**Hand cable puller (come-along), 2 tonnes**

**Who and why**
- Farmers, foresters and off-road drivers who must drag a stuck vehicle, log or machine with no power at hand.
- One person hooks one end to an anchor and the other to the load, then works a handle.
- For pulling only, never for lifting.

**Goals**
- Rated pull 2,000 kg (19.6 kN) at the load hook.
- No more than 1,000 N at the handle at the rated pull, wherever the load stands in its travel.
- At least 1 m of travel from one set-up.
- The load stays held when the handle is let go.
- The user can ease off under full load, in steps of 10 mm or less.
- With no load, the cable draws out by hand, without tools.
- On overload, something the user can see gives way before the cable breaks, and the load stays held.

**Fits**
- Both ends take slings and shackles up to 16 mm thick, and keep them on when slack.
- The tool may lie any way up without twisting the anchor sling.

**Limits**
- Stows ready for use in a vehicle locker of 800 × 400 × 100 mm.
- Mass 4.5 kg at most.
- Rain, mud and road salt, −20 to +40 °C; occasional use, with oil as the only care.

**Business**
- 100,000 a year.
- Factory cost €13 at most, for a shelf price near €40. Between layouts that both work, the one with fewer pieces and joints wins.
- We are a general hardware maker. Casting, welding, machining, moulding, presswork, forging, heat treatment, wire forming and plating are all in reach, in house or nearby. We also buy extrusions, tube, sintered parts, bearings, gears, chain, webbing, cable and fasteners.

**Design reasoning**

**Two lines and three layers**

The brief asks for 19.6 kN from at most 1,000 N at the hand, in a locker 800 mm long. I first try a single line. For the same margin as a 4.8 mm rope on half the load, its rope must be about 6.8 mm. On a 38 mm core the third layer then lies at a radius of 35 mm, and with friction the grip must stand about 780 mm from the axle. That does not fit. Gears would shorten the lever but add wheels, a shaft and bearings.

So I run the rope round a pulley block and back to the nose. Each line carries 9.8 kN. A 4.8 mm 7x19 rope breaks at an estimated 18.7 kN, 1.9 times that, or 1.6 times round the sheave, which I accept for pulling behind a working fuse but would not for lifting.

The drum has a 38 mm core, 29 mm wide, with six turns a layer. The layers lie at radii of 21.4, 25.9 and 30.4 mm. With the middle of the grip 381 mm from the axle, the top layer needs 9,800 × 30.4 / 381 = 782 N, or about 890 N with friction. A fourth layer would pass 1,000 N. Two layers of the same rope would need at least nine turns each, which makes the tool about 100 mm high and leaves little or no room in the locker. Three layers it is, at 85 mm.

**A frame without a tail joint**

Two side plates with a bolted crosspiece at the tail would work, but the crosspiece and its joints must carry the full pull. One 30 × 3.5 mm strap folded into a hairpin has no such joint, so the cost aim settles it. The sides stand 50 mm apart on three M8 bolts. At a bolt hole two sections of 21.6 × 3.5 mm carry up to 25.5 kN, the pull and the holding pawl's thrust together, at about 170 MPa.

The hard place is the crank, where the sides close in toward the nose. Each leg carries about 5.6 kN along the direct line from the front bolt to the waist, and the crank's corner stands some 9 mm off that line. On a modulus of 61 mm³ this gives about 820 MPa if the leg hinges freely at the bolt. Mild steel would have to be over 5 mm thick and add a quarter of a kilogram, so I take C45, bent and then hardened.

The anchor end is an 18 mm swivel through the end wall. Its head alone would pull the tail's bends straight, so an 11 mm sintered saddle fills them. The swivel's eye leaves 80 mm² beside its hole, at 245 MPa.

**Drum, teeth and two pawls**

The drum is a sintered core between two 6 mm ratchet wheels of hardened C45, with 16 teeth. One tooth on the top layer is 30.4 × 0.393 = 12 mm of rope, or 6 mm at the load. Fine teeth also waste less of the lever's swing of about 120 degrees.

Rope wound under load wedges the wheels apart, by my estimate with some 30 kN. Four 7 mm rivets are to hold them, 72 degrees apart, with the rope's anchorage in the fifth place, so that no side of the drum is left to hinge open. That is 30,000 / 154 = 195 MPa on average; the uneven share beside the anchorage and the torque come on top, and must be worked out against the rivets' yield before release. Their heads are flush, because the fork passes the wheels at 0.7 mm.

Both pawls are folded channels with two fingers, one for each wheel. The holding pawl turns on the rear bolt's sleeve and the drive pawl in the lever's fork, 72 mm from the axle. The load draws both into the teeth.

Easing off under load needs the drive pawl to take the load, the holding pawl to lift, and one tooth to pass. I get this from one spring and one leaf. The thumb pushes the drive spring's coils across, and its hook slides to a second notch in the pawl, so it now holds the pawl off the teeth. Near the end of the stroke a pin across that pawl lands in the pocket of a spring leaf on the holding pawl. The leaf steers the drive pawl into a tooth and is bent in doing so. Once the lever has the load, the leaf throws the holding pawl clear. Easing the lever lets one tooth by, and the holding pawl catches the next. With the rope slack and the drive pawl off, squeezing the holding pawl's trigger frees the drum.

**The lever is the fuse**

A shear pin would need spares, and users replace them with bolts. I let the lever fold instead, while the holding pawl is to keep the load. It is two pressed halves of 3.5 mm S355, left soft. They share their tools, and fork and handle come in one piece without a weld.

The weakest section is at the pawl bolt: two plates 27 mm deep with 8.4 mm holes, 825 mm³ together. At 890 N, 309 mm from the grip's middle, the stress is 333 MPa against a yield of 355. The plastic modulus of 1,152 mm³ folds at about 1,300 N. That is 14 kN a line on the top layer, 17 on the second and 20 on the first. I estimate that the rope breaks at 15.5 kN round the sheave, so the fuse works only on the top layer, and there only with steel near its least yield.

**Making it at 100,000 a year**

Frame, wheels, pawls, cheeks and clevis are blanked from C45 strip, hardened and zinc plated. Where they are bent, the radii must be generous and the holes must stay clear. The holding pawl is the exception: its 5 mm strip has room for a radius of only 4.5 mm, so it is folded hot. Its 3.7 mm rivet holes are too narrow to punch in that strip and are drilled. The core is pressed as a plain bush and then machined for rope and rivets. The hooks are drop forged, which asks for draft and a flat parting; one hook serves both ends. Pins are cold headed, the sheave is turned from bar, and the grip is moulded. I buy rope with its swaged stop, ferrule, M8 bolts and nuts, spring pins, shims, clips and small rivets.

**Building it round the rope**

The wheels are riveted to the core and the rope's stop is drawn into its seat. The lever is stacked on the pawl bolt, riveted and bolted, and the drum goes into its fork. Saddle and swivel enter the frame from inside. Lever, drum and holding pawl follow, then the guard, and three bolts close it. Clevis and anchor hook are pinned on, the block is built round the rope, and guide and nose pin finish the nose. The rope is wound under tension.

**Check against the brief**

- Rated pull: not shown yet. On the top layer the lever comes to 333 of its 355 MPa, and that 6% hangs on estimated friction. The force at the grip must be measured at the rated pull on that layer; if it passes 890 × 355 / 333, or about 950 N, the fork must be made deeper, which it can be once the fuse has moved.
- Handle force: met by calculation, about 890 N at worst with estimated friction, as long as the rope keeps to three layers. That is still the weight of a 90 kg person.
- Travel: to be tested. The rope is 3.3 m long, with 2.70 m of it on the full drum. Five turns, 0.67 m, must stay there, which leaves (2.70 − 0.67) / 2, or about 1.01 m; a rope 0.25 m shorter would leave only about 0.89 m. The sum holds if the rope lies six turns to a layer; that takes rope of at most 29 / 6 = 4.83 mm, to be measured as delivered. Thicker rope would lie five turns to a layer, and three such layers hold only about 2.44 m. The rest would start a fourth, which passes 1,000 N at the handle, so the metre would be missed within that force. Rope is usually made a little over its nominal size, so the core, and fork and frame with it, must be widened to take six turns of the thickest the maker allows.
- Holding: to be tested. The holding pawl keeps the load. In 3 mm strip its neck would see an estimated 1,250 MPa at the rated pull, just under yield, so its strip is 5 mm thick, for 1,250 × 3 / 5 = 750 MPa, or about 1,190 when the rope breaks.
- Easing off: to be tested. One tooth is 6 mm at most, but the leaf's action under load is unproven.
- Free cable: met, by trigger; the holding pawl clears the teeth after 10 of its 20.9 degrees.
- Overload: missed. The lever folds before the rope breaks on the top layer only. On the second the lever bends but may not save the rope, and on the first it does not. With a coil above about 380 MPa the top layer is lost too. When the lever folds, the holding pawl's neck sees 750 × 1,300 / 890, or about 1,100 MPa. That is still under yield, so the pawl should keep the load, which is to be tested too. A lever that served every layer would have to fold between 890 and about 1,000 N, and steel varies more than that. The fuse must move to the rope's fixed end, as a link closed into the rope's eye, where no bolt can take its place; it must stretch visibly before the rope breaks and then meet a stop. It adds a piece and must be sized and tested.
- Hooks: met, 19 mm past the open latch for the 16 mm asked, and a spring shuts the latch to keep a slack sling on.
- Anchor end: met, it turns all round.
- Locker: met, about 700 × 350 × 85 mm.
- Mass: met, about 4.0 kg.
- Weather: zinc, paint and oil; to be tested.
- Cost: not costed, so the €13 is still open; every piece and the assembly must be priced before release. The one-strap frame, the shared lever tools and the single hook design serve it.

Other weak spots are mine too. The rope bends at 8.5 times its diameter round the sheave, so it wears and must be inspected; its life is to be tested, to tell the user when to replace it. The drum may spread by an estimated 0.6 mm where fork and frame leave 1.0 mm, so a full drum must be measured on the first sample. Only its bolts locate the guard.

The model that follows doesn't have the fuse link or the wider core yet, and that holds up its release.

design.py (build123d, millimetres) builds the pieces and their assembly, and ends with product, the parts list, where each made piece names the folder of its shop programs. Its other words: bodies: what moves as one, the first standing still; joins: how the copies of a body hold; joints: a tree, each at 0 in the pose drawn; stops: copies that meet at the end of a range; couples: gears, screws, belts and cables; followers: pushed along until they touch; springs: their two ends; cables: drawn only; order: each copy with the way it comes from, and how far; show: about six seconds of the product at work; stands: false if it is held, hung or bolted down; mounted: what a wall, door or bench holds; slack: loose by nature, but captive; in_place: wound, tied or threaded where it sits; limbs: a latch, tab or flap that bends as part of its piece; carries: the load of its use; yearly: how many are made in a year; spec: the ratings, loads, sizes and flows of such a product. Part 1 of 2:

FILE: design.py
"""Ratchet cable puller, 2 t on a double line. It lies on its side: x runs from tail to nose, z along the drum's axle."""
from functools import cache
from math import asin, cos, degrees, radians, sin, sqrt, tan

from build123d import *

# An outline is a list of corners (x, y, radius); a folded strip is the corners of its middle line.


def polar(r, angle, x=0, y=0):
    return x + r * cos(radians(angle)), y + r * sin(radians(angle))


def mirrored(half):
    """Corners above the x axis, and the same back again below it."""
    return [*half, *[(x, -y, *rest) for x, y, *rest in reversed(half)]]


# Bought sizes
ROPE = 4.8
BOLT, BOLT_HOLE, HEX_FLATS, HEAD_H, NUT_H = 8, 8.4, 13, 5.3, 6.8  # M8, ISO 4014, ISO 4017 and ISO 7040
FRAME_BOLT_L, PAWL_BOLT_L, GUIDE_BOLT_L, BOLT_CLASS = 80, 70, 20, 10.9
THREAD_PITCH, THREAD_L = 1.25, 22  # ISO 4014: the straps and the fork bear on plain shanks
INDENT_D, INDENT_H = 10, 0.5  # in the heads of the frame's bolts
STOP_D, STOP_L = 9.5, 13  # steel end stop for 4.8 mm rope, as swaged
SMALL_CLIP, LARGE_CLIP, CLIP_PLAY = (7, 14, 0.9), (8, 16, 1), 0.05  # DIN 6799: groove, outside, thickness
SLEEVE_D, SLEEVE_WALL, JOURNAL_HOLE = 12, 1.8, 12.3

# Frame: one strap folded into a hairpin
STRAP_W, STRAP_T, STRAP_R, INSIDE = 30, 3.5, 6, 25
BOLT_PITCH, TAIL_X, SHOULDER_X, CRANK_X, GUIDE_X, JOGGLE_X, NOSE_PIN_X, NOSE_X = 70, -115.5, -97.5, 89, 128, 138.5, 158, 172
SHOULDER, CRANK, JOGGLE = 30, 45, 22  # degrees
WAIST_GAP, NOSE_GAP, NOSE_CLIP = 0.1, 6, 8
SIDE_Z, WAIST_Z, NOSE_Z = INSIDE + STRAP_T / 2, (WAIST_GAP + STRAP_T) / 2, (NOSE_GAP + STRAP_T) / 2
WALL_X = TAIL_X + STRAP_T / 2
WALL_Z = SIDE_Z - (SHOULDER_X - WALL_X) * tan(radians(SHOULDER))
FRAME_FOLD = mirrored([(NOSE_X, NOSE_Z), (JOGGLE_X + (NOSE_Z - WAIST_Z) / tan(radians(JOGGLE)), NOSE_Z), (JOGGLE_X, WAIST_Z),
                       (CRANK_X + (SIDE_Z - WAIST_Z) / tan(radians(CRANK)), WAIST_Z), (CRANK_X, SIDE_Z), (SHOULDER_X, SIDE_Z), (WALL_X, WALL_Z)])
BOLT_XS = (-BOLT_PITCH, 0, BOLT_PITCH)
SPRING_SLOT_X, SPRING_SLOT_L, SPRING_SLOT_W, SPRING_SLOT_TURN = -87.5, 8, 5.5, 60
GUIDE_W, GUIDE_T, GUIDE_TOP, GUIDE_GAP = 16, 1.5, 28.5, 2 * STRAP_T + WAIST_GAP

# Guard
GUARD_T, GUARD_R, GUARD_LOBE, GUARD_DEPTH, GUARD_CROWN, GUARD_FLOOR, GUARD_DRAIN, GUARD_HOLE = 1.2, 4, 10, 47.7, 3, 55, 7, 9
GUARD_IN = INSIDE + STRAP_T
GUARD_OUT = GUARD_IN + GUARD_T
GUARD_SIDE = [(side * x, y, r) for side in (1, -1) for x, y, r in [(87.5, GUARD_LOBE, GUARD_LOBE), (GUARD_FLOOR, -41, 0), (GUARD_FLOOR, -2 * GUARD_DEPTH, 0)][::side]]

# Drum: two wheels riveted flush to the ends of a core
TEETH, TOOTH_TIP, TOOTH_ROOT, TOOTH_RAKE, TOOTH_R, WHEEL_T, WHEEL_TURN = 16, 45.6, 37.3, 1.6, 1.2, 6, 2.5
TOOTH = 360 / TEETH
WHEEL = [(*polar(r, k * TOOTH - back), TOOTH_R) for k in range(TEETH) for r, back in ((TOOTH_ROOT, TOOTH_RAKE), (TOOTH_TIP, 0))]
CORE_D, CORE_W = 38, 29
DRUM_RIVET, DRUM_HOLE, DRUM_SINK, DRUM_HEAD_RIM = 7, 7.2, 11.8, 0.3  # the rivets carry the torque and the rope's side thrust
DRUM_RIVETS = [polar(13, 24 - 72 * k) for k in range(4)]  # round the axle, with the anchorage in a fifth's place; the wheels fit only with their teeth in line
# Anchorage: the rope is laid in an open slot, which leads it out the way it winds, and its stop is drawn into a seat
ANCHOR_Y, ANCHOR_Z, ANCHOR_SLOT, STOP_HOLE, STOP_SEAT, LEAD_X, LEAD_R = 12.5, 8, 5.2, 10, 6, 11, 10
SLOT_FLOOR, SLOT_R = ANCHOR_Y - ROPE / 2, LEAD_R - ROPE / 2
LAYERS, TURNS, TOP_TURNS, LAYER_RISE = 3, 6, 4, 4.5
WOUND_R = (CORE_D + ROPE) / 2 + (LAYERS - 1) * LAYER_RISE

# Lever: x runs from the axle to the grip. It is left soft, so that its fork bends under overload
LEVER_TURN, LEVER_T, FORK_W, FORK_OUT, PAWL_X, LEVER_END = 138.3, 3.5, 27, 24.7, 72, 425
FORK_IN = FORK_OUT - LEVER_T
CHANNEL_W, CHANNEL_H, CHANNEL_R, ROUND_D, LEVER_SEAM = 25, 8, 6.5, 23, 0.2
FLANGE_RUN, FORK_RUN, FORK_BLEND, ROUND_RUN = (89, 111), (111, 177), 16, (329, 341)
LEVER_RIVET, LEVER_RIVET_HOLE, LEVER_RIVET_XS = 3.5, 3.7, (180, 251, 322)
RIB_XS, RIB_L, RIB_R, RIB_DEPTH = (215.5, 286.5), 32, 5.8, 1.6
SPRING_EYE_AT, SPRING_EYE, STOP_PIN_AT, STOP_PIN_L = (138, -4), 4, (56.5, 0.8), 8  # in the far half
GRIP_X, GRIP_L, GRIP_D, GRIP_FLARE, GRIP_END = 334, 94, 27.5, 29.5, 3
GRIP_BORE, GRIP_BAND, GRIP_FLUTES, FLUTE_R, FLUTE_DEPTH = (22.4, 21.4), (17, 83), 30, 1, 0.3
PIP_X, PIP_HOLE, PIP_R, PIP_H = 365, 5, 2.4, 1.2  # a pip in the grip catches in a hole of each half

# Drive pawl, about its pivot, x along the lever
PAWL_T, PAWL_R, DRIVE_OUT, DRIVE_TURN = 3, 4.5, 19.5, -2.6
DRIVE_BRIDGE, DRIVE_FOLD, DRIVE_TAIL = (3, 15), 12, 21.2
DRIVE_FINGER = [(DRIVE_BRIDGE[0], DRIVE_FOLD, 0), (-1, DRIVE_FOLD, 2), (-17, 26.8, 22), (-34, 26, 1.5), (-40.8, 20.8, 1), (-26, 13.5, 25), (-12.5, 3, 6),
                (-11.5, -5.8, 1.5), (-18, -7.5, 1.5), (-17, -12, 1.5), (DRIVE_TAIL, -11.5, 4), (DRIVE_TAIL, DRIVE_FOLD, 4), (DRIVE_BRIDGE[1], DRIVE_FOLD, 0)]
SPRING_PIN, SPRING_PIN_WALL = 4, 0.8  # ISO 8752, 0.4 oversize when free
FAR_HOLES = [((x, -y), d) for (x, y), d in ((SPRING_EYE_AT, SPRING_EYE), (STOP_PIN_AT, SPRING_PIN))]  # the far half lies turned over
TRIP_AT, TRIP_PIN_L = (-26, 20), 40  # a pin spans the fingers and meets the release leaf
DRIVE_CHANNEL = (DRIVE_FINGER, [((0, 0), JOURNAL_HOLE), (TRIP_AT, SPRING_PIN)], DRIVE_FOLD, 1, DRIVE_BRIDGE, DRIVE_OUT, PAWL_T, PAWL_R)
# Selector: the thumb pushes the spring's coils across the open fork, and its hook slides from one notch of this slot to the other
SLOT_BACK, PULL_NOTCH, LET_OUT_NOTCH, NOTCH_R = 10.5, (18, -7.8), (17, 8.3), 0.8
SELECTOR = [(SLOT_BACK, LET_OUT_NOTCH[1], 1.5), (SLOT_BACK, PULL_NOTCH[1], 1.5), (*PULL_NOTCH, NOTCH_R), (16.2, -5.2, 2), (15.2, 4.8, 2), (*LET_OUT_NOTCH, NOTCH_R)]
SHIM_BORE, SHIM_D, SHIM_T = 12.2, 18, 1.2  # DIN 988; they leave room for the spring's hook between pawl and fork
DRIVE_SPRING_D, DRIVE_WIRE, DRIVE_COILS, DRIVE_HOOK = 8, 1, 20, 10  # each side hook reaches 10 past the coils, round a web of 6 at most
DRIVE_SPRING_FROM, DRIVE_SPRING_TO = (PAWL_X + 17, -7.7, -12.4), (SPRING_EYE_AT[0] - SPRING_EYE / 2, SPRING_EYE_AT[1], -11)

# Holding pawl, about its pivot; x along its bridge. Its hub ends the stroke, and is humped so that the drive pawl then presses it into the teeth
HOLD_T, HOLD_OUT, HOLD_TURN, HOLD_BRIDGE, HOLD_FOLD = 5, 20, -18.7, (10, 22), -12  # folded hot, to the drive pawl's radius
HOLD_FINGER = [(HOLD_BRIDGE[1], HOLD_FOLD, 0), (26, HOLD_FOLD, 1.5), (29, -18.5, 3), (47.7, -18.5, 1), (50.5, -11.1, 1.6), (32, -10.5, 6), (24, -2, 10), (13, 1, 5),
               (4.5, 11.7, 9.5), (-10, 11.7, 9), (-10, HOLD_FOLD, 9.5), (HOLD_BRIDGE[0], HOLD_FOLD, 0)]
HOLD_CHANNEL = (HOLD_FINGER, [((0, 0), JOURNAL_HOLE)], HOLD_FOLD, -1, HOLD_BRIDGE, HOLD_OUT, HOLD_T, PAWL_R)
HOLD_FLOOR = HOLD_FOLD - PAWL_R
TRIGGER_W, TRIGGER_L, TRIGGER_R, TRIGGER_BEND, TRIGGER_X = 14, 21, 2.5, 50, 6
TRIGGER_FOLD = [(HOLD_BRIDGE[0], HOLD_FLOOR - HOLD_T / 2), (TRIGGER_X, HOLD_FLOOR - HOLD_T / 2), polar(TRIGGER_L, 180 + TRIGGER_BEND, TRIGGER_X, HOLD_FLOOR - HOLD_T / 2)]
COLLAR_D, COLLAR_WALL, COLLAR_L = 16, 1.8, 4.7

# Release leaf on the holding pawl. In pulling, the trip pin passes inside its tip. In let-out the lifted pin lands in its pocket,
# is steered in toward the teeth and bends the leaf, which throws its own pawl clear once that is unloaded
LEAF_T, LEAF_W, LEAF_CURL_X, LEAF_R, LEAF_CURL, LEAF_ARM = 0.8, 19, 2, 17.3, 185, 1.5
POCKET_R, POCKET_BEND, POCKET_LIP = 3.2, 100, 1.5
LEAF_RIVET, LEAF_RIVET_HOLE, LEAF_RIVET_X, LEAF_RIVET_Z = 3.5, 3.7, 16, 4.2

# Holding spring, from the pawl's bridge round the sleeve into the frame's slot, where the far finger keeps it; moves are (length) or (roll, angle, radius, pitch)
HOLD_WIRE, HOLD_COIL_R, HOLD_LEG, HOLD_LEG_TURN, HOLD_PRELOAD = 1.6, 7.4, 22.5, 76, 40
HOLD_SPRING_START = (*polar(-HOLD_LEG, HOLD_LEG_TURN, *polar(HOLD_COIL_R, HOLD_LEG_TURN - 90)), -13.9)
HOLD_SPRING_END = (SPRING_SLOT_X + BOLT_PITCH + 0.6, 3, GUARD_IN)
HOLD_SPRING = [(HOLD_LEG,), (0, 8 * 360 + 119, HOLD_COIL_R, 3.3), (12.3,), (90, 90, 3.2, 0), (11.7,)]

# Swivel and clevis
SWIVEL_X, SWIVEL_D, SWIVEL_HOLE, SWIVEL_DOME, SWIVEL_HEAD_D, SWIVEL_HEAD_H = -131.5, 18, 18.5, 11, 26, 5
SADDLE_T, SADDLE_W = 11, 28  # it fills the tail's bends, which the swivel's head alone would pull straight
SWIVEL_NECK = TAIL_X - SWIVEL_X
SWIVEL_SHANK = SWIVEL_NECK + STRAP_T + SADDLE_T
SWIVEL_TURN, SWIVEL_EYE, EYE_T, JAW = 30, 9, 10, 11  # the eye hangs loose on its pin and carries the whole pull
CLEVIS_T, CLEVIS_R, CLEVIS_W, CLEVIS_PITCH, CLEVIS_END, CLEVIS_FOLD, CLEVIS_RELIEF = 2.5, 4, 25, 26, 10.5, 9, 3
CLEVIS_WEB = (-7, CLEVIS_END)
CLEVIS_EAR = [(CLEVIS_WEB[0], CLEVIS_FOLD, 0), (CLEVIS_WEB[0] - CLEVIS_RELIEF, CLEVIS_FOLD, 0), (CLEVIS_WEB[0] - CLEVIS_RELIEF, CLEVIS_W / 2, 2),  # bend relief
              (-CLEVIS_PITCH - CLEVIS_END, CLEVIS_W / 2, 9), (-CLEVIS_PITCH - CLEVIS_END, -CLEVIS_W / 2, 9), (CLEVIS_END, -CLEVIS_W / 2, 3), (CLEVIS_END, CLEVIS_FOLD, 0)]
SMALL_PIN, LARGE_PIN, PIN_PLAY, PIN_HEAD, PIN_HEAD_H, PIN_TIP = 8.5, 10, 0.3, 4.5, 3, 2.5
CLEVIS_CHANNEL = (CLEVIS_EAR, [((x, 0), SMALL_PIN + PIN_PLAY) for x in (0, -CLEVIS_PITCH)], CLEVIS_FOLD, 1, CLEVIS_WEB, JAW / 2 + CLEVIS_T, CLEVIS_T, CLEVIS_R)

# Hook, about its eye
EYE_D, EYE_HOLE, HOOK_DRAFT = 31, 13, 7
HOOK_ROWS = [(10, -6, 10, 8, 4.5), (19, -5.5, 17, 8, 5), (28, -5.5, 23, 11, 5.3), (35, -2, 28.5, 18, 6), (40, 4.5, 35, 26, 7.5), (45.5, 10.5, 43.5, 33, 9.5),
             (52, 13.6, 54, 35.5, 11), (59, 13, 66, 33.5, 11), (64.5, 9.7, 77, 26, 10), (68, 4.5, 84.5, 15.5, 9), (68.5, -1.5, 87.5, 2, 8.3), (67, -7, 85.5, -10.5, 7.5),
             (63.5, -12, 79, -19, 6.5), (59, -16, 70, -24.5, 5.5), (54, -18.8, 61, -27, 4.5), (49.5, -20.8, 53, -28.7, 3.8), (46.5, -22.8, 48.5, -29, 3), (45, -25.5, 45.7, -27.8, 1.2)]
LUG_T, LATCH_AT, LATCH_RIVET, LATCH_HOLE = 4, (24, -10), 4, 4.2
LUG = [(15, -3, 0), (20.5, -14.3, 4), (27.5, -14.3, 4), (33, -3, 0)]

# Latch, about its rivet
LATCH_T, LATCH_R, LATCH_IN, LATCH_FOLD, LATCH_WEB = 1, 1, 6, -4, (-4.5, 35)
LATCH_SIDE = [(LATCH_WEB[1], LATCH_FOLD, 0), (LATCH_WEB[1], LATCH_FOLD + 1, 0.5), (5, 4.5, 10), (LATCH_WEB[0], 4.5, 4.5), (LATCH_WEB[0], LATCH_FOLD, 0)]
LATCH_CHANNEL = (LATCH_SIDE, [((0, 0), LATCH_HOLE)], LATCH_FOLD, -1, LATCH_WEB, LATCH_IN + LATCH_T, LATCH_T, LATCH_R)

# Latch spring: a coil each side of the lug, legs on the latch, bow on the lug
LATCH_WIRE, LATCH_COIL_R, LATCH_PITCH, LATCH_LEG, LATCH_LEG_TURN, LATCH_PRELOAD = 0.8, 3.7, 0.84, 10.5, 174, 40
LATCH_BOW, LATCH_BOW_R, LATCH_COIL = 7.85, 1.6, 3 * 360 + LATCH_LEG_TURN
LATCH_SPRING_START = (*polar(-LATCH_LEG, LATCH_LEG_TURN, *polar(LATCH_COIL_R, LATCH_LEG_TURN + 90)), 5.4)
LATCH_SPRING = [(LATCH_LEG,), (180, LATCH_COIL, LATCH_COIL_R, LATCH_PITCH), (LATCH_BOW - LATCH_BOW_R,), (90, 90, LATCH_BOW_R, 0), (1.75,), (0, 90, LATCH_BOW_R, 0),
                (LATCH_BOW - LATCH_BOW_R,), (-90, LATCH_COIL, LATCH_COIL_R, -LATCH_PITCH), (LATCH_LEG,)]

# Pulley block, about the sheave
BLOCK_AT, BLOCK_TURN, LOAD_HOOK_TURN, ANCHOR_HOOK_TURN = (240, -8.5), -4.7, -5.8, 183
CHEEK_T, CHEEK_R, CHEEK_SMALL_R, CHEEK_PITCH = 3, 24, 15.5, 47
CHEEK_TAPER = tan(radians(45) - asin((CHEEK_R - CHEEK_SMALL_R) / CHEEK_PITCH) / 2)
CHEEK = mirrored([(CHEEK_PITCH + CHEEK_SMALL_R, CHEEK_SMALL_R * CHEEK_TAPER, CHEEK_SMALL_R - 0.1), (-CHEEK_R, CHEEK_R / CHEEK_TAPER, CHEEK_R - 0.1)])
STAY_AT, STAY_D, STAY_TAIL, STAY_HOLE, STAY_HEAD_D, STAY_HEAD_H = (26, 14.2), 7, 4, 4.1, 5.5, 0.8
CHEEK_HOLES = [*[((x, 0), LARGE_PIN + PIN_PLAY) for x in (0, CHEEK_PITCH)], *[(at, STAY_HOLE) for at in mirrored([STAY_AT])]]
SHEAVE_D, SHEAVE_W, SHEAVE_ROOT, SHEAVE_GROOVE_R, SHEAVE_FLANK, SHEAVE_BORE, SHEAVE_EDGE = 45, 10.4, 36, 2.6, 15, 10.2, 0.5  # its bore is greased at assembly
FERRULE_D, FERRULE_L, FERRULE_FROM, FERRULE_TO, ROPE_EYE_R = 11.5, 27, (195, -20, 22), (218.5, -32, 13), 7.5
FERRULE_WAY = (Vector(FERRULE_FROM) - Vector(FERRULE_TO)).normalized()

# Heights of the middle planes above the floor
MID_Z = FRAME_BOLT_L - GUARD_OUT
BLOCK_Z = JAW / 2 + CHEEK_T + PIN_HEAD_H


def outline(corners):
    """A closed sketch through the corners, each with its radius."""
    with BuildSketch() as sketch:
        with BuildLine():
            FilletPolyline([c[:2] for c in corners], radius=[c[2] for c in corners], close=True)
        make_face()
    return sketch.sketch


def folded(corners, thickness, radius):
    """The section of a strip, bent to one inside radius at every corner."""
    with BuildSketch() as sketch:
        with BuildLine():
            FilletPolyline(corners, radius=radius + thickness / 2)
        trace(line_width=thickness)
    return sketch.sketch


def channel(side, holes, fold, back, span, outside, thickness, radius):
    """Two side plates, pierced alike, and the web that joins them along x; the bends start at y = fold and turn toward back (1 or -1)."""
    z, web = outside - thickness / 2, fold + back * (radius + thickness / 2)
    with BuildPart() as part:
        with BuildSketch(Plane.XY.offset(z), Plane.XY.offset(-z)):
            add(outline(side))
            for at, d in holes:
                with Locations(at):
                    Circle(d / 2, mode=Mode.SUBTRACT)
        extrude(amount=thickness / 2, both=True)
        with BuildSketch(Plane.YZ.offset(span[0])):
            add(folded(mirrored([(fold - back * 0.5, z), (web, z)]), thickness, radius))
        extrude(amount=span[1] - span[0])
    return part.part


def turned(profile):
    """An outline of (r, z, radius), revolved about z."""
    with BuildPart() as part:
        with BuildSketch(Plane.XZ):
            add(outline(profile))
        revolve(axis=Axis.Z)
    return part.part


def tube(d, wall, length):
    with BuildPart() as part:
        Cylinder(d / 2, length)
        Hole(d / 2 - wall)
    return part.part


def wire_form(d, start, heading, moves):
    """A wire that sets out level, and is fed, rolled about itself and bent or coiled to the left."""
    at = Pos(start) * Rot(0, 0, heading)
    with BuildPart() as wire:
        for move in moves:
            section = Face(Wire.make_circle(d / 2, Plane.YZ))
            if not move[1:]:
                add(at * Solid.extrude(section, (move[0], 0, 0)))
                at *= Pos(move[0], 0)
                continue
            roll, angle, r, pitch = move
            count = 1 + angle // 360
            turn, rise = angle / count, pitch * angle / count / 360
            if pitch:
                helix = Edge.make_helix(abs(pitch), abs(rise), r, normal=(0, 0, 1))
                coil = Solid.sweep(section, Pos(0, r) * Rot(0, 0, -90) * helix, is_frenet=True)
                coil = coil if pitch > 0 else coil.mirror(Plane.XY)
            else:
                coil = Solid.revolve(section, turn, Axis((0, r, 0), (0, 0, 1)))
            at *= Rot(roll, 0, 0)
            for _ in range(count):
                add(at * coil)
                at *= Pos(0, r, rise) * Rot(0, 0, turn) * Pos(0, -r)
    return wire.part


def make_frame():
    with BuildPart() as frame:
        with BuildSketch(Plane.XZ):
            add(folded(FRAME_FOLD, STRAP_T, STRAP_R))
        extrude(amount=STRAP_W / 2, both=True)
        chamfer(frame.edges().filter_by(Axis.Z).group_by(Axis.X)[-1], NOSE_CLIP)
        with Locations([(x, 0) for x in (*BOLT_XS, GUIDE_X)]):
            Hole(BOLT_HOLE / 2)
        with Locations((NOSE_PIN_X, 0)):
            Hole((SMALL_PIN + PIN_PLAY) / 2)
        with BuildSketch(Plane.XY.offset(INSIDE)), Locations((SPRING_SLOT_X, 0)):
            SlotOverall(SPRING_SLOT_L, SPRING_SLOT_W, rotation=SPRING_SLOT_TURN)
        extrude(amount=STRAP_T, mode=Mode.SUBTRACT)
        with BuildSketch(Plane.YZ.offset(TAIL_X)):
            Circle(SWIVEL_HOLE / 2)
        extrude(amount=STRAP_T, mode=Mode.SUBTRACT)
    return frame.part


def guard_form(sheet):
    """The room inside the guard, grown by sheet: straight sides and a crowned floor."""
    crown_r, reach = GUARD_FLOOR**2 / (2 * GUARD_CROWN), BOLT_PITCH + 2 * GUARD_LOBE
    with BuildPart() as form:
        with BuildSketch():
            with Locations((0, crown_r + GUARD_T - GUARD_DEPTH)):
                Circle(crown_r + sheet)
            with Locations((0, 2 * GUARD_LOBE)):
                Rectangle(2 * reach, 2 * GUARD_DEPTH, align=(Align.CENTER, Align.MAX), mode=Mode.INTERSECT)
        extrude(amount=GUARD_IN + sheet, both=True)
        fillet(form.edges().filter_by(GeomType.CIRCLE), GUARD_R + sheet)
    return form.part

def make_guard():
    with BuildPart() as guard:
        add(guard_form(GUARD_T))
        add(guard_form(0), mode=Mode.SUBTRACT)
        extrude(outline(GUARD_SIDE), amount=2 * GUARD_OUT, both=True, mode=Mode.INTERSECT)
        with Locations([(x, 0) for x in BOLT_XS]):
            Hole(GUARD_HOLE / 2)
        with Locations(Plane.XZ):
            Hole(GUARD_DRAIN / 2)
    return guard.part


def make_rope_guide():
    z = (GUIDE_GAP + GUIDE_T) / 2
    with BuildPart() as guide:
        with BuildSketch(Plane.YZ):
            with Locations((GUIDE_TOP - z - GUIDE_T / 2, 0)):
                for half, mode in ((z + GUIDE_T / 2, Mode.ADD), (z - GUIDE_T / 2, Mode.SUBTRACT)):
                    Circle(half, mode=mode)
                    Rectangle(2 * GUIDE_TOP, 2 * half, align=(Align.MAX, Align.CENTER), mode=mode)
        extrude(amount=GUIDE_W / 2, both=True)
        with BuildSketch():
            Circle(GUIDE_W / 2)
            Rectangle(GUIDE_W, 2 * GUIDE_TOP, align=(Align.CENTER, Align.MIN))
        extrude(amount=GUIDE_GAP, both=True, mode=Mode.INTERSECT)
        Hole(BOLT_HOLE / 2)
    return guide.part


def make_frame_sleeve():
    return tube(SLEEVE_D, SLEEVE_WALL, 2 * INSIDE)

def make_pawl_sleeve():
    return tube(SLEEVE_D, SLEEVE_WALL, 2 * FORK_IN)


def make_pawl_collar():
    return tube(COLLAR_D, COLLAR_WALL, COLLAR_L)


def make_ratchet_wheel():
    """Countersunk on both faces, so that it serves at either end."""
    with BuildPart() as wheel:
        extrude(outline(WHEEL), amount=WHEEL_T)
        Hole(JOURNAL_HOLE / 2)
        with Locations([Pos(*at, z) * Rot(turn, 0, 0) for at in DRUM_RIVETS for z, turn in ((WHEEL_T, 0), (0, 180))]):
            CounterSinkHole(DRUM_HOLE / 2, DRUM_SINK / 2, counter_sink_angle=90)
    return wheel.part


def make_drum_core():
    with BuildPart() as core:
        Cylinder(CORE_D / 2, CORE_W)
        Hole(JOURNAL_HOLE / 2)
        with Locations(DRUM_RIVETS):
            Hole(DRUM_HOLE / 2)
        with BuildSketch(Plane.YZ.offset(STOP_SEAT)), Locations((ANCHOR_Y, ANCHOR_Z)):
            Circle(STOP_HOLE / 2)
        extrude(amount=-CORE_D, mode=Mode.SUBTRACT)
        with BuildSketch(Plane.XY.offset(ANCHOR_Z)):
            add(outline([(-CORE_D, SLOT_FLOOR, 0), (LEAD_X + SLOT_R, SLOT_FLOOR, SLOT_R), (LEAD_X + SLOT_R, -CORE_D, 0), (CORE_D, CORE_D, 0)]))
        extrude(amount=ANCHOR_SLOT / 2, both=True, mode=Mode.SUBTRACT)
    return core.part


def drum_rivet_head():
    face, r = CORE_W / 2 + WHEEL_T, DRUM_SINK / 2 - DRUM_HEAD_RIM
    return [(0, face, 0), (r, face, 0), (r, face - DRUM_HEAD_RIM, 0), (DRUM_RIVET / 2, face - (DRUM_SINK - DRUM_RIVET) / 2, 0)]


def make_drum_rivet():
    return turned(mirrored(drum_rivet_head()))


def make_wire_rope():
    """The turns on the drum as rings, and the inner end with its swaged stop"""
    pitch, below = (CORE_W - ROPE - 0.1) / (TURNS - 1), WOUND_R - LAYER_RISE
    with BuildPart() as rope:
        with BuildSketch(Plane.XZ):
            with Locations((CORE_D / 2, 0)):
                Rectangle(below - CORE_D / 2, (TURNS - 1) * pitch + ROPE, align=(Align.MIN, Align.CENTER))
            with Locations([(r, ((TURNS - 1) / 2 - k) * pitch) for r, count in ((below, TURNS), (WOUND_R, TOP_TURNS)) for k in range(count)]):
                Circle(ROPE / 2)
        revolve(axis=Axis.Z)
        with BuildSketch(Plane.YZ.offset(LEAD_X)) as strand, Locations((ANCHOR_Y, ANCHOR_Z)):
            Circle(ROPE / 2)
        revolve(axis=Axis((LEAD_X, ANCHOR_Y - LEAD_R, 0), (0, 0, -1)), revolution_arc=90)
        extrude(strand.sketch, amount=STOP_SEAT - LEAD_X)
        with BuildSketch(Plane.YZ.offset(STOP_SEAT)), Locations((ANCHOR_Y, ANCHOR_Z)):
            Circle(STOP_D / 2)
        extrude(amount=-STOP_L)
    return rope.part


def make_ferrule():
    with BuildPart() as ferrule:
        Cylinder(FERRULE_D / 2, FERRULE_L, align=(Align.CENTER, Align.CENTER, Align.MIN))
        chamfer(ferrule.edges().filter_by(GeomType.CIRCLE), 0.6)
        with BuildSketch():
            SlotOverall(2 * ROPE, ROPE)
        extrude(amount=FERRULE_L, mode=Mode.SUBTRACT)
    return ferrule.part


def eased(x, run):
    """Goes smoothly from 0 to 1 over the run."""
    f = min(max((x - run[0]) / (run[1] - run[0]), 0), 1)
    return f * f * (3 - 2 * f)


def lever_top(x):
    """Height of a lever half's outer face: level, a blended slope down from the fork, level again."""
    def ramp(u):
        return max(u - FORK_BLEND / 2, 0) if not 0 < u < FORK_BLEND else u * u / (2 * FORK_BLEND)
    slope = (FORK_OUT - CHANNEL_H) / (FORK_RUN[1] - FORK_RUN[0] - FORK_BLEND)
    return FORK_OUT - slope * (ramp(x - FORK_RUN[0]) - ramp(x - FORK_RUN[1] + FORK_BLEND)) + eased(x, ROUND_RUN) * (ROUND_D / 2 - CHANNEL_H)


def lever_face(x, depth, extra=0):
    """Five edges across the lever at x, depth under its outer face: flange, shoulder, web, shoulder, flange."""
    flanged, rolled = eased(x, FLANGE_RUN), eased(x, ROUND_RUN)
    leg, web = (size + (0.5 - size) * rolled for size in (CHANNEL_H - CHANNEL_R, CHANNEL_W / 2 - CHANNEL_R))
    width = FORK_W + (CHANNEL_W - FORK_W) * flanged + (ROUND_D - CHANNEL_W) * rolled
    turn, top = 90 * flanged, lever_top(x)
    shoulder = width / 2 - web - leg * cos(radians(turn))
    if turn:
        r = shoulder / sin(radians(turn))
        half = [polar(r - depth, 90 - turn * f, web, top - r) for f in (0, 0.5, 1)]
    else:
        half = [(web + shoulder * f, top - depth) for f in (0, 0.5, 1)]
    half.append(polar(leg + extra - flanged * LEVER_SEAM / 2, -turn, *half[-1]))
    left, right = ([Vector(x, side * y, z) for y, z in half] for side in (-1, 1))
    shoulders = [Edge.make_three_point_arc(*p) if turn else Edge.make_line(p[0], p[2]) for p in (left[2::-1], right[:3])]
    return [Edge.make_line(left[3], left[2]), shoulders[0], Edge.make_line(left[0], right[0]), shoulders[1], Edge.make_line(right[2], right[3])]


def lever_section(x):
    outer, inner = lever_face(x, 0), lever_face(x, LEVER_T)
    rims = []
    for a, b in ((outer[-1] @ 1, inner[-1] @ 1), (outer[0] @ 0, inner[0] @ 0)):
        trimmed = Vector(x, a.Y, b.Z) * 0.9 + (a + b) * 0.05  # the rim is cut from above and from the side
        rims.append([Edge.make_line(a, trimmed), Edge.make_line(trimmed, b)])
    return Wire([*outer, *rims[0], *inner[::-1], *rims[1][::-1]])


def along_lever(section, past=0):
    """One loft for each stretch of the lever."""
    ends = [-FORK_W / 2 - past, *FLANGE_RUN, FORK_RUN[1], *ROUND_RUN, LEVER_END + past]
    with BuildPart() as body:
        for a, b, steps in zip(ends, ends[1:], (1, 6, 16, 1, 5, 1)):
            add(Solid.make_loft([section(a + (b - a) * k / steps) for k in range(steps + 1)]))
    return body.part


def lever_ribs(depth):
    """The two sunk ribs, as seen from depth under the outer face."""
    with BuildPart() as ribs:
        for x in RIB_XS:
            z = CHANNEL_H - RIB_DEPTH + RIB_R
            with BuildSketch(Plane.XY.offset(z)), Locations((x, 0)):
                SlotCenterToCenter(RIB_L, 2 * (RIB_R + depth))
                split(bisect_by=Plane.XZ)
            revolve(axis=Axis((0, 0, z), (1, 0, 0)))
    return ribs.part


@cache
def make_near_lever_half():
    with BuildPart() as half:
        add(along_lever(lever_section))
        add(split(lever_ribs(LEVER_T), Plane.XY.offset(CHANNEL_H - LEVER_T / 2), Keep.BOTTOM, mode=Mode.PRIVATE))
        add(lever_ribs(0), mode=Mode.SUBTRACT)
        fillet(half.edges().filter_by(Axis.Z).filter_by(lambda e: abs(e.center().Y) > FORK_W / 2 - 1).group_by(Axis.X)[0], 6)
        for xs, d in (([0], JOURNAL_HOLE), ([PAWL_X], BOLT_HOLE), (LEVER_RIVET_XS, LEVER_RIVET_HOLE), ([PIP_X], PIP_HOLE)):
            with Locations([(x, 0) for x in xs]):
                Hole(d / 2, depth=2 * FORK_OUT)
    return half.part


def make_far_lever_half():
    with BuildPart() as half:
        add(make_near_lever_half())
        for at, d in FAR_HOLES:
            with Locations(at):
                Hole(d / 2, depth=2 * FORK_OUT)
    return half.part


def grip_core():
    with BuildPart() as core:
        add(turned([(0, 0, 0), (CHANNEL_W / 2, 0, 0), (GRIP_BORE[0] / 2, 8, 10), (GRIP_BORE[1] / 2, GRIP_L - GRIP_END, 3), (0, GRIP_L - GRIP_END, 0)]))
        with Locations((0, 0, PIP_X - GRIP_X)), PolarLocations(GRIP_BORE[0] / 2 + PIP_R - PIP_H, 2):
            Sphere(PIP_R, mode=Mode.SUBTRACT)
    return core.part


def grip_body():
    with BuildPart() as body:
        add(turned([(0, 0, 0), (GRIP_FLARE / 2, 0, 0.8), (GRIP_D / 2, 10, 20), (GRIP_D / 2, GRIP_L, 6), (0, GRIP_L, 0)]))
        with BuildSketch(Plane.XY.offset(GRIP_BAND[0])), PolarLocations(GRIP_D / 2 + FLUTE_R - FLUTE_DEPTH, GRIP_FLUTES):
            Circle(FLUTE_R)
        extrude(amount=GRIP_BAND[1] - GRIP_BAND[0], mode=Mode.SUBTRACT)
    return body.part


def make_grip():
    with BuildPart() as grip:
        add(grip_body())
        add(grip_core(), mode=Mode.SUBTRACT)
    return grip.part


def make_drive_pawl():
    with BuildPart() as pawl:
        add(channel(*DRIVE_CHANNEL))
        extrude(outline(SELECTOR), amount=DRIVE_OUT, dir=(0, 0, -1), mode=Mode.SUBTRACT)
    return pawl.part


def make_shim():
    return tube(SHIM_D, (SHIM_D - SHIM_BORE) / 2, SHIM_T)


def make_spring_pin(length):
    """Without its slit"""
    return tube(SPRING_PIN, SPRING_PIN_WALL, length)


def make_drive_spring():
    """An extension spring, as a tube from the pull notch to the lever's eye; its side hooks take up both ends of that length"""
    length = (Vector(DRIVE_SPRING_TO) - Vector(DRIVE_SPRING_FROM)).length
    with BuildPart() as spring:
        Cylinder(DRIVE_SPRING_D / 2, length, align=(Align.CENTER, Align.CENTER, Align.MIN))
        Hole(DRIVE_SPRING_D / 2 - DRIVE_WIRE)
    return spring.part


def make_holding_pawl():
    with BuildPart() as pawl:
        add(channel(*HOLD_CHANNEL))
        extrude(folded(TRIGGER_FOLD, HOLD_T, PAWL_R), amount=TRIGGER_W / 2, both=True)
        fillet(pawl.faces().sort_by(Axis.Y)[0].edges().sort_by(SortBy.LENGTH)[:2], TRIGGER_R)
        with BuildSketch(Plane.XZ), Locations((LEAF_RIVET_X, LEAF_RIVET_Z), (LEAF_RIVET_X, -LEAF_RIVET_Z)):
            Circle(LEAF_RIVET_HOLE / 2)
        extrude(amount=HOLD_T - HOLD_FLOOR, mode=Mode.SUBTRACT)
    return pawl.part


def make_holding_spring():
    return wire_form(HOLD_WIRE, HOLD_SPRING_START, HOLD_LEG_TURN, HOLD_SPRING)


def make_release_leaf():
    foot = HOLD_FLOOR + LEAF_T / 2
    with BuildPart() as leaf:
        with BuildSketch():
            with BuildLine():
                Line((HOLD_BRIDGE[1], foot), (LEAF_CURL_X, foot))
                curl = JernArc((LEAF_CURL_X, foot), (-1, 0), LEAF_R + LEAF_T / 2, -LEAF_CURL)
                arm = PolarLine(curl @ 1, LEAF_ARM, 180 - LEAF_CURL)
                pocket = JernArc(arm @ 1, arm % 1, POCKET_R + LEAF_T / 2, POCKET_BEND)
                PolarLine(pocket @ 1, POCKET_LIP, 180 - LEAF_CURL + POCKET_BEND)
            trace(line_width=LEAF_T)
        extrude(amount=LEAF_W / 2, both=True)
        with BuildSketch(Plane.XZ), Locations((LEAF_RIVET_X, LEAF_RIVET_Z), (LEAF_RIVET_X, -LEAF_RIVET_Z)):
            Circle(LEAF_RIVET_HOLE / 2)
        extrude(amount=-HOLD_FLOOR, mode=Mode.SUBTRACT)
    return leaf.part


def saddle_blank():
    corner = WALL_Z - STRAP_T / 2 * tan(radians(45 - SHOULDER / 2))
    with BuildPart() as blank:
        with BuildSketch(Plane.XZ):
            add(outline(mirrored([(0, corner, STRAP_R), (SADDLE_T, corner + SADDLE_T * tan(radians(SHOULDER)), 1)])))
        extrude(amount=SADDLE_W / 2, both=True)
    return blank.part


def make_saddle():
    with BuildPart() as saddle:
        add(saddle_blank())
        with Locations(Plane.YZ.offset(SADDLE_T)):
            Hole(SWIVEL_HOLE / 2)
    return saddle.part


def make_swivel():
    shank, head = SWIVEL_SHANK, SWIVEL_HEAD_D / 2
    with BuildPart() as swivel:
        with BuildSketch():
            Circle(SWIVEL_DOME)
            Rectangle(2 * shank, SWIVEL_D, mode=Mode.INTERSECT)
            Rectangle(shank, SWIVEL_D, align=(Align.MIN, Align.CENTER))
            add(outline(mirrored([(shank, head, 0.5), (shank + SWIVEL_HEAD_H, head, 2)])))
            split(bisect_by=Plane.XZ)
        revolve(axis=Axis.X)
        with Locations((0, 0, EYE_T), (0, 0, -EYE_T)):
            Box(2 * SWIVEL_NECK, SWIVEL_D, EYE_T, mode=Mode.SUBTRACT)
        Hole(SWIVEL_EYE / 2)
    return swivel.part


def make_clevis():
    return channel(*CLEVIS_CHANNEL)


def clip_groove(grip, clip):
    return grip + PIN_PLAY, grip + PIN_PLAY + clip[2] + CLIP_PLAY


def pin_profile(d, grip, clip=None):
    """A headed pin from under its head up through grip; with clip, its groove."""
    r, head, tip = d / 2, (d + PIN_HEAD) / 2, grip + PIN_PLAY + 1 + PIN_TIP
    groove = []
    if clip:
        low, high = clip_groove(grip, clip)
        groove = [(r, low, 0), (clip[0] / 2, low, 0), (clip[0] / 2, high, 0), (r, high, 0)]
    return [(0, -PIN_HEAD_H, 0), (head, -PIN_HEAD_H, 1.5), (head, 0, 0.3), (r, 0, 0), *groove, (r, tip, 0.8), (0, tip, 0)]


NOSE_PIN = (SMALL_PIN, NOSE_GAP + 2 * STRAP_T, SMALL_CLIP)
CLEVIS_PIN = (SMALL_PIN, JAW + 2 * CLEVIS_T, SMALL_CLIP)
BLOCK_PIN = (LARGE_PIN, JAW + 2 * CHEEK_T, LARGE_CLIP)


def make_nose_pin():
    return turned(pin_profile(*NOSE_PIN))


def make_clevis_pin():
    return turned(pin_profile(*CLEVIS_PIN))


def make_block_pin():
    return turned(pin_profile(*BLOCK_PIN))


def hook_section(xi, yi, xo, yo, h):
    """Above the parting: a round on the throat's side, a flat, and a round at the back."""
    inner, across, up = Vector(xi, yi), Vector(xo - xi, yo - yi), Vector(0, 0, h)
    lean = across.normalized() * h * tan(radians(HOOK_DRAFT))
    outer, a, b = inner + across, inner + across * 0.35 + up, inner + across * 0.7 + up
    return Wire([Edge.make_bezier(inner, inner + (up + lean) * 0.65, a - across * 0.2, a), Edge.make_line(a, b),
                 Edge.make_bezier(b, b + across * 0.17, outer + (up - lean) * 0.7, outer), Edge.make_line(outer, inner)])


def hook_half():
    """The hook as forged, above its parting."""
    with BuildPart() as lug:
        extrude(outline(LUG), amount=LUG_T / 2, taper=HOOK_DRAFT)
        fillet(lug.edges().group_by(Axis.Z)[-1], 1)
    with BuildPart() as half:
        add(Solid.make_loft([hook_section(*row) for row in HOOK_ROWS]))
        add(turned([(0, 0, 0), (EYE_D / 2, 0, 0), (EYE_D / 2 - EYE_T / 2 * tan(radians(HOOK_DRAFT)), EYE_T / 2, 4), (0, EYE_T / 2, 0)]))
        add(lug.part)
    return half.part


def make_hook():
    with BuildPart() as hook:
        add(hook_half())
        mirror(about=Plane.XY)
        Hole(EYE_HOLE / 2)
        with Locations(LATCH_AT):
            Hole(LATCH_HOLE / 2)
    return hook.part


def make_latch():
    return channel(*LATCH_CHANNEL)


def make_latch_spring():
    return wire_form(LATCH_WIRE, LATCH_SPRING_START, LATCH_LEG_TURN, LATCH_SPRING)

def make_cheek():
    with BuildPart() as cheek:
        extrude(outline(CHEEK), amount=CHEEK_T)
        for at, d in CHEEK_HOLES:
            with Locations(at):
                Hole(d / 2)
    return cheek.part


def make_stay_rivet():
    face, top = JAW / 2 + CHEEK_T, JAW / 2 + CHEEK_T + STAY_HEAD_H
    return turned(mirrored([(0, top, 0), (STAY_HEAD_D / 2, top, 0.6), (STAY_HEAD_D / 2, face, 0), (STAY_TAIL / 2, face, 0), (STAY_TAIL / 2, JAW / 2, 0), (STAY_D / 2, JAW / 2, 0.3)]))


def make_sheave():
    apex = SHEAVE_ROOT / 2 + SHEAVE_GROOVE_R * (1 - 1 / sin(radians(SHEAVE_FLANK)))
    with BuildPart() as sheave:
        Cylinder(SHEAVE_D / 2, SHEAVE_W)
        chamfer(sheave.edges().filter_by(GeomType.CIRCLE), SHEAVE_EDGE)
        add(turned([(apex, 0, SHEAVE_GROOVE_R), *mirrored([(*polar(SHEAVE_D, SHEAVE_FLANK, apex), 0)])]), mode=Mode.SUBTRACT)
        Hole(SHEAVE_BORE / 2)
    return sheave.part

def hex_body(height):
    """The chamfered hexagon of an M8 bolt or nut."""
    r, corner = HEX_FLATS / 2, HEX_FLATS / sqrt(3)
    with BuildPart() as body:
        add(turned([(0, 0, 0), (r, 0, 0), (corner, 0.8, 0), (corner, height - 0.8, 0), (r, height, 0), (0, height, 0)]))
        with BuildSketch():
            RegularPolygon(r, 6, major_radius=False)
        extrude(amount=height, mode=Mode.INTERSECT)
    return body.part


def make_bolt(length, indented=False):
    with BuildPart() as bolt:
        add(hex_body(HEAD_H))
        Cylinder(BOLT / 2, length, align=(Align.CENTER, Align.CENTER, Align.MAX))
        chamfer(bolt.edges().sort_by(Axis.Z)[0], 0.6)
        if indented:
            with Locations((0, 0, HEAD_H)):
                Hole(INDENT_D / 2, INDENT_H)
    return bolt.part


def make_lock_nut():
    with BuildPart() as nut:
        add(hex_body(NUT_H))
        add(turned([(0, NUT_H, 0), (6.1, NUT_H, 0), (5.2, 9.2, 0), (0, 9.2, 0)]))
        Hole(BOLT / 2)
    return nut.part


def make_clip(groove, outside, thickness):
    with BuildPart() as clip:
        with BuildSketch():
            Circle(outside / 2)
            Circle(groove / 2, mode=Mode.SUBTRACT)
            Rectangle(outside, 0.84 * groove, align=(Align.MIN, Align.CENTER), mode=Mode.SUBTRACT)
        extrude(amount=thickness)
    return clip.part


def make_rivet(d, grip):
    with BuildPart() as rivet:
        with BuildSketch(Plane.XZ):
            with BuildLine():
                Polyline((0.875 * d, 0), (d / 2, 0), (d / 2, -grip), (0.875 * d, -grip))
                TangentArc((0, -grip - 0.6 * d), (0.875 * d, -grip), tangent=(1, 0))
                Line((0, -grip - 0.6 * d), (0, 0.6 * d))
                TangentArc((0, 0.6 * d), (0.875 * d, 0), tangent=(1, 0))
            make_face()
        revolve(axis=Axis.Z)
    return rivet.part


def toward(a, b):
    """At a, with z pointing to b."""
    return Plane(a, z_dir=Vector(b) - Vector(a)).location


# Where the bodies stand
FLIP = Rot(180, 0, 0)
FRAME = Pos(0, 0, MID_Z)
DRUM = FRAME * Rot(0, 0, WHEEL_TURN)
LEVER = FRAME * Rot(0, 0, LEVER_TURN)
DRIVE = LEVER * Pos(PAWL_X, 0) * Rot(0, 0, DRIVE_TURN)
HOLD = FRAME * Pos(-BOLT_PITCH, 0) * Rot(0, 0, HOLD_TURN)
SWIVEL = FRAME * Pos(SWIVEL_X, 0) * Rot(SWIVEL_TURN, 0, 0)
CLEVIS = SWIVEL * Rot(0, 0, 90)
BLOCK = Pos(*BLOCK_AT, BLOCK_Z) * Rot(0, 0, BLOCK_TURN)
EYE_SHIFT = polar((EYE_HOLE - SMALL_PIN - PIN_PLAY) / 2, -45)
HOOKS = [SWIVEL * Pos(0, -CLEVIS_PITCH) * Pos(EYE_SHIFT) * Rot(0, 0, ANCHOR_HOOK_TURN), BLOCK * Pos(CHEEK_PITCH, 0) * Rot(0, 0, LOAD_HOOK_TURN)]
LATCHES = [hook * Pos(LATCH_AT) for hook in HOOKS]

if __name__ == "__main__":
    nut, wheel, cheek, hook, latch = make_lock_nut(), make_ratchet_wheel(), make_cheek(), make_hook(), make_latch()
    frame_bolts = [FRAME * Pos(x, 0) for x in BOLT_XS]
    pawl_bolt, guide_bolt, nose_pin = LEVER * Pos(PAWL_X, 0), FRAME * Pos(GUIDE_X, 0), FRAME * Pos(NOSE_PIN_X, 0) * FLIP
    clevis_pins = [CLEVIS * Pos(x, 0) for x in (0, -CLEVIS_PITCH)]
    block_pins = [BLOCK * Pos(x, 0) for x in (0, CHEEK_PITCH)]
    guide_out, latch_out = GUIDE_GAP / 2 + GUIDE_T, LATCH_IN + LATCH_T
    assembly = Compound(children=[
        FRAME * make_frame(),  # Frame-1
        FRAME * make_guard(),  # Guard-1
        *[place * make_frame_sleeve() for place in frame_bolts],  # Frame sleeve
        *[place * Pos(0, 0, GUARD_OUT) * make_bolt(FRAME_BOLT_L, indented=True) for place in frame_bolts],  # Frame bolt
        *[place * FLIP * Pos(0, 0, GUARD_OUT) * nut for place in frame_bolts],  # Lock nut
        guide_bolt * make_rope_guide(),  # Rope guide-1
        guide_bolt * Pos(0, 0, guide_out) * make_bolt(GUIDE_BOLT_L, indented=True),  # Guide bolt-1
        guide_bolt * FLIP * Pos(0, 0, guide_out) * nut,  # Lock nut-4
        nose_pin * Pos(0, 0, -NOSE_PIN[1] / 2) * make_nose_pin(),  # Nose pin-1
        nose_pin * Pos(0, 0, NOSE_PIN[1] / 2 + PIN_PLAY) * make_clip(*SMALL_CLIP),  # Small clip-1
        DRUM * make_drum_core(),  # Drum core-1
        *[DRUM * Pos(0, 0, z) * wheel for z in (CORE_W / 2, -CORE_W / 2 - WHEEL_T)],  # Ratchet wheel
        *[DRUM * Pos(at) * make_drum_rivet() for at in DRUM_RIVETS],  # Drum rivet
        DRUM * make_wire_rope(),  # Wire rope-1
        toward(FERRULE_FROM, FERRULE_TO) * make_ferrule(),  # Ferrule-1
        LEVER * make_near_lever_half(),  # Near lever half-1
        LEVER * FLIP * make_far_lever_half(),  # Far lever half-1
        *[LEVER * Pos(x, 0, CHANNEL_H) * make_rivet(LEVER_RIVET, 2 * CHANNEL_H) for x in LEVER_RIVET_XS],  # Lever rivet
        LEVER * Pos(GRIP_X, 0) * Rot(0, 90, 0) * make_grip(),  # Grip-1
        pawl_bolt * make_pawl_sleeve(),  # Pawl sleeve-1
        *[pawl_bolt * Pos(0, 0, side * (FORK_IN - SHIM_T / 2)) * make_shim() for side in (1, -1)],  # Shim
        pawl_bolt * Pos(0, 0, FORK_OUT) * make_bolt(PAWL_BOLT_L),  # Pawl bolt-1
        pawl_bolt * FLIP * Pos(0, 0, FORK_OUT) * nut,  # Lock nut-5
        DRIVE * make_drive_pawl(),  # Drive pawl-1
        DRIVE * Pos(TRIP_AT) * make_spring_pin(TRIP_PIN_L),  # Trip pin-1
        LEVER * Pos(*STOP_PIN_AT, STOP_PIN_L / 2 - FORK_OUT) * make_spring_pin(STOP_PIN_L),  # Stop pin-1
        LEVER * toward(DRIVE_SPRING_FROM, DRIVE_SPRING_TO) * Rot(0, 0, 90) * make_drive_spring(),  # Drive spring-1
        HOLD * make_holding_pawl(),  # Holding pawl-1
        *[HOLD * Pos(0, 0, side * (INSIDE + HOLD_OUT) / 2) * make_pawl_collar() for side in (1, -1)],  # Pawl collar
        frame_bolts[0] * make_holding_spring(),  # Holding spring-1
        HOLD * make_release_leaf(),  # Release leaf-1
        *[HOLD * Pos(LEAF_RIVET_X, HOLD_FLOOR + LEAF_T, z) * Rot(-90, 0, 0) * make_rivet(LEAF_RIVET, HOLD_T + LEAF_T) for z in (LEAF_RIVET_Z, -LEAF_RIVET_Z)],  # Leaf rivet
        FRAME * Pos(TAIL_X + STRAP_T, 0) * make_saddle(),  # Saddle-1
        SWIVEL * make_swivel(),  # Swivel-1
        CLEVIS * make_clevis(),  # Clevis-1
        *[place * Pos(0, 0, -CLEVIS_PIN[1] / 2) * make_clevis_pin() for place in clevis_pins],  # Clevis pin
        *[place * Pos(0, 0, CLEVIS_PIN[1] / 2 + PIN_PLAY) * make_clip(*SMALL_CLIP) for place in clevis_pins],  # Small clip
        *[place * hook for place in HOOKS],  # Hook
        *[place * latch for place in LATCHES],  # Latch
        *[place * make_latch_spring() for place in LATCHES],  # Latch spring
        *[place * Pos(0, 0, latch_out) * make_rivet(LATCH_RIVET, 2 * latch_out) for place in LATCHES],  # Latch rivet
        *[BLOCK * Pos(0, 0, z) * cheek for z in (JAW / 2, -JAW / 2 - CHEEK_T)],  # Cheek
        *[BLOCK * Pos(at) * make_stay_rivet() for at in mirrored([STAY_AT])],  # Stay rivet
        BLOCK * make_sheave(),  # Sheave-1
        *[place * Pos(0, 0, -BLOCK_PIN[1] / 2) * make_block_pin() for place in block_pins],  # Block pin
        *[place * Pos(0, 0, BLOCK_PIN[1] / 2 + PIN_PLAY) * Rot(0, 0, -45) * make_clip(*LARGE_CLIP) for place in block_pins],  # Large clip
    ])


def made(name, material, finish="zinc steel", **more):
    return {name: {"folder": name.lower().replace(" ", "_"), "material": material, "finish": finish, **more}}


def spot(place, *point):
    return [round(v, 3) for v in (place * Pos(*point)).position]


def way(place, *direction):
    return [round(v, 6) for v in (place * Pos(*direction)).position - place.position]


def hinge(name, on, place, axis=(0, 0, 1), **more):
    return {"name": name, "type": "hinge", "on": on, "moves": name, "at": spot(place, 0, 0), "axis": way(place, *axis), **more}


def copies(name, *numbers):
    return [f"{name}-{n}" for n in numbers]


def put(names, place, direction, travel, **more):
    return {"put": names.split(", "), "from": way(place, *direction), "travel": travel, **more}


def lead(body, place, point, direction):
    return [body, spot(place, *point), way(place, *direction)]


def move(seconds, **joints):
    return {"move": {name.replace("_", " "): to for name, to in joints.items()}, "seconds": seconds}


UP, DOWN = (0, 0, 1), (0, 0, -1)
DRAW_IN = -radians(WOUND_R - LAYER_RISE) / 2
ROPE_OUT = 13.8 * 360  # degrees of the drum, until three turns are left on it; the user is told to leave five
RATING, HAND = 19600, 890  # N: on the double line, and what that takes at the grip on the top layer, with friction; the fork folds at 1300
LATCH_OPEN, TRIGGER_PULL, LEVER_SWING, DRIVE_SWING, END_TOOTH = 44, -20.9, (-119.9, 12.2), (-17.6, 4.2), -17
LEAF_BACK, LEAF_BENT = (LEAF_CURL_X - LEAF_R - LEAF_T / 2, HOLD_FLOOR + LEAF_T + LEAF_R), -18
DROP_IN, SEATED, HOLD_CLEAR = 7, 2.5, -10  # degrees: the lever where its pawl drops into a tooth, that pawl seated, the holding pawl off the teeth
STROKE, OVERRUN = 3 * TOOTH, 0.5  # a working stroke goes a little past the tooth, so that the holding pawl drops in
STROKE_END = DROP_IN + OVERRUN
HOLD_AXIS, FLOOR = FRAME * Pos(-BOLT_PITCH, 0), Pos()
ROPE_PATH = [
    # off the drum and through the guide
    lead("drum", DRUM, (0, -WOUND_R, -4.8), (-1, 0)), lead("frame", FRAME, (-WOUND_R, 0, -6.8), (0, 1)), lead("frame", FRAME, (14, 39, -6.8), (1, 0)),
    lead("frame", FRAME, (GUIDE_X, GUIDE_TOP - GUIDE_T - GUIDE_GAP / 2), (1, 0)), lead("frame", FLOOR, (212, 37, 30), (1, 0, -0.4)),
    # round the sheave
    *[lead("block", BLOCK, polar((SHEAVE_ROOT + ROPE) / 2, at), polar(1, at - 90)) for at in (15, -35)], lead("block", BLOCK, (0, -26), (-1, -0.3)),
    # through the ferrule, round the nose pin and back into the ferrule
    lead("frame", FLOOR, FERRULE_TO, FERRULE_WAY), lead("frame", FLOOR, FERRULE_FROM, FERRULE_WAY), lead("frame", FLOOR, (172, -22, 37), (-1, 0.2, 0.7)),
    lead("frame", FRAME, (NOSE_PIN_X - 3, -14), (-0.6, 0.8)),
    *[lead("frame", FRAME, polar(ROPE_EYE_R, at, NOSE_PIN_X), polar(1, at - 90)) for at in (180, 90)],
    lead("frame", FRAME, (NOSE_X + 3, -2), polar(1, -50)), lead("frame", FLOOR, FERRULE_FROM, -FERRULE_WAY)]

product = {
    "name": "Ratchet cable puller, 2 t",
    "yearly": 100000,
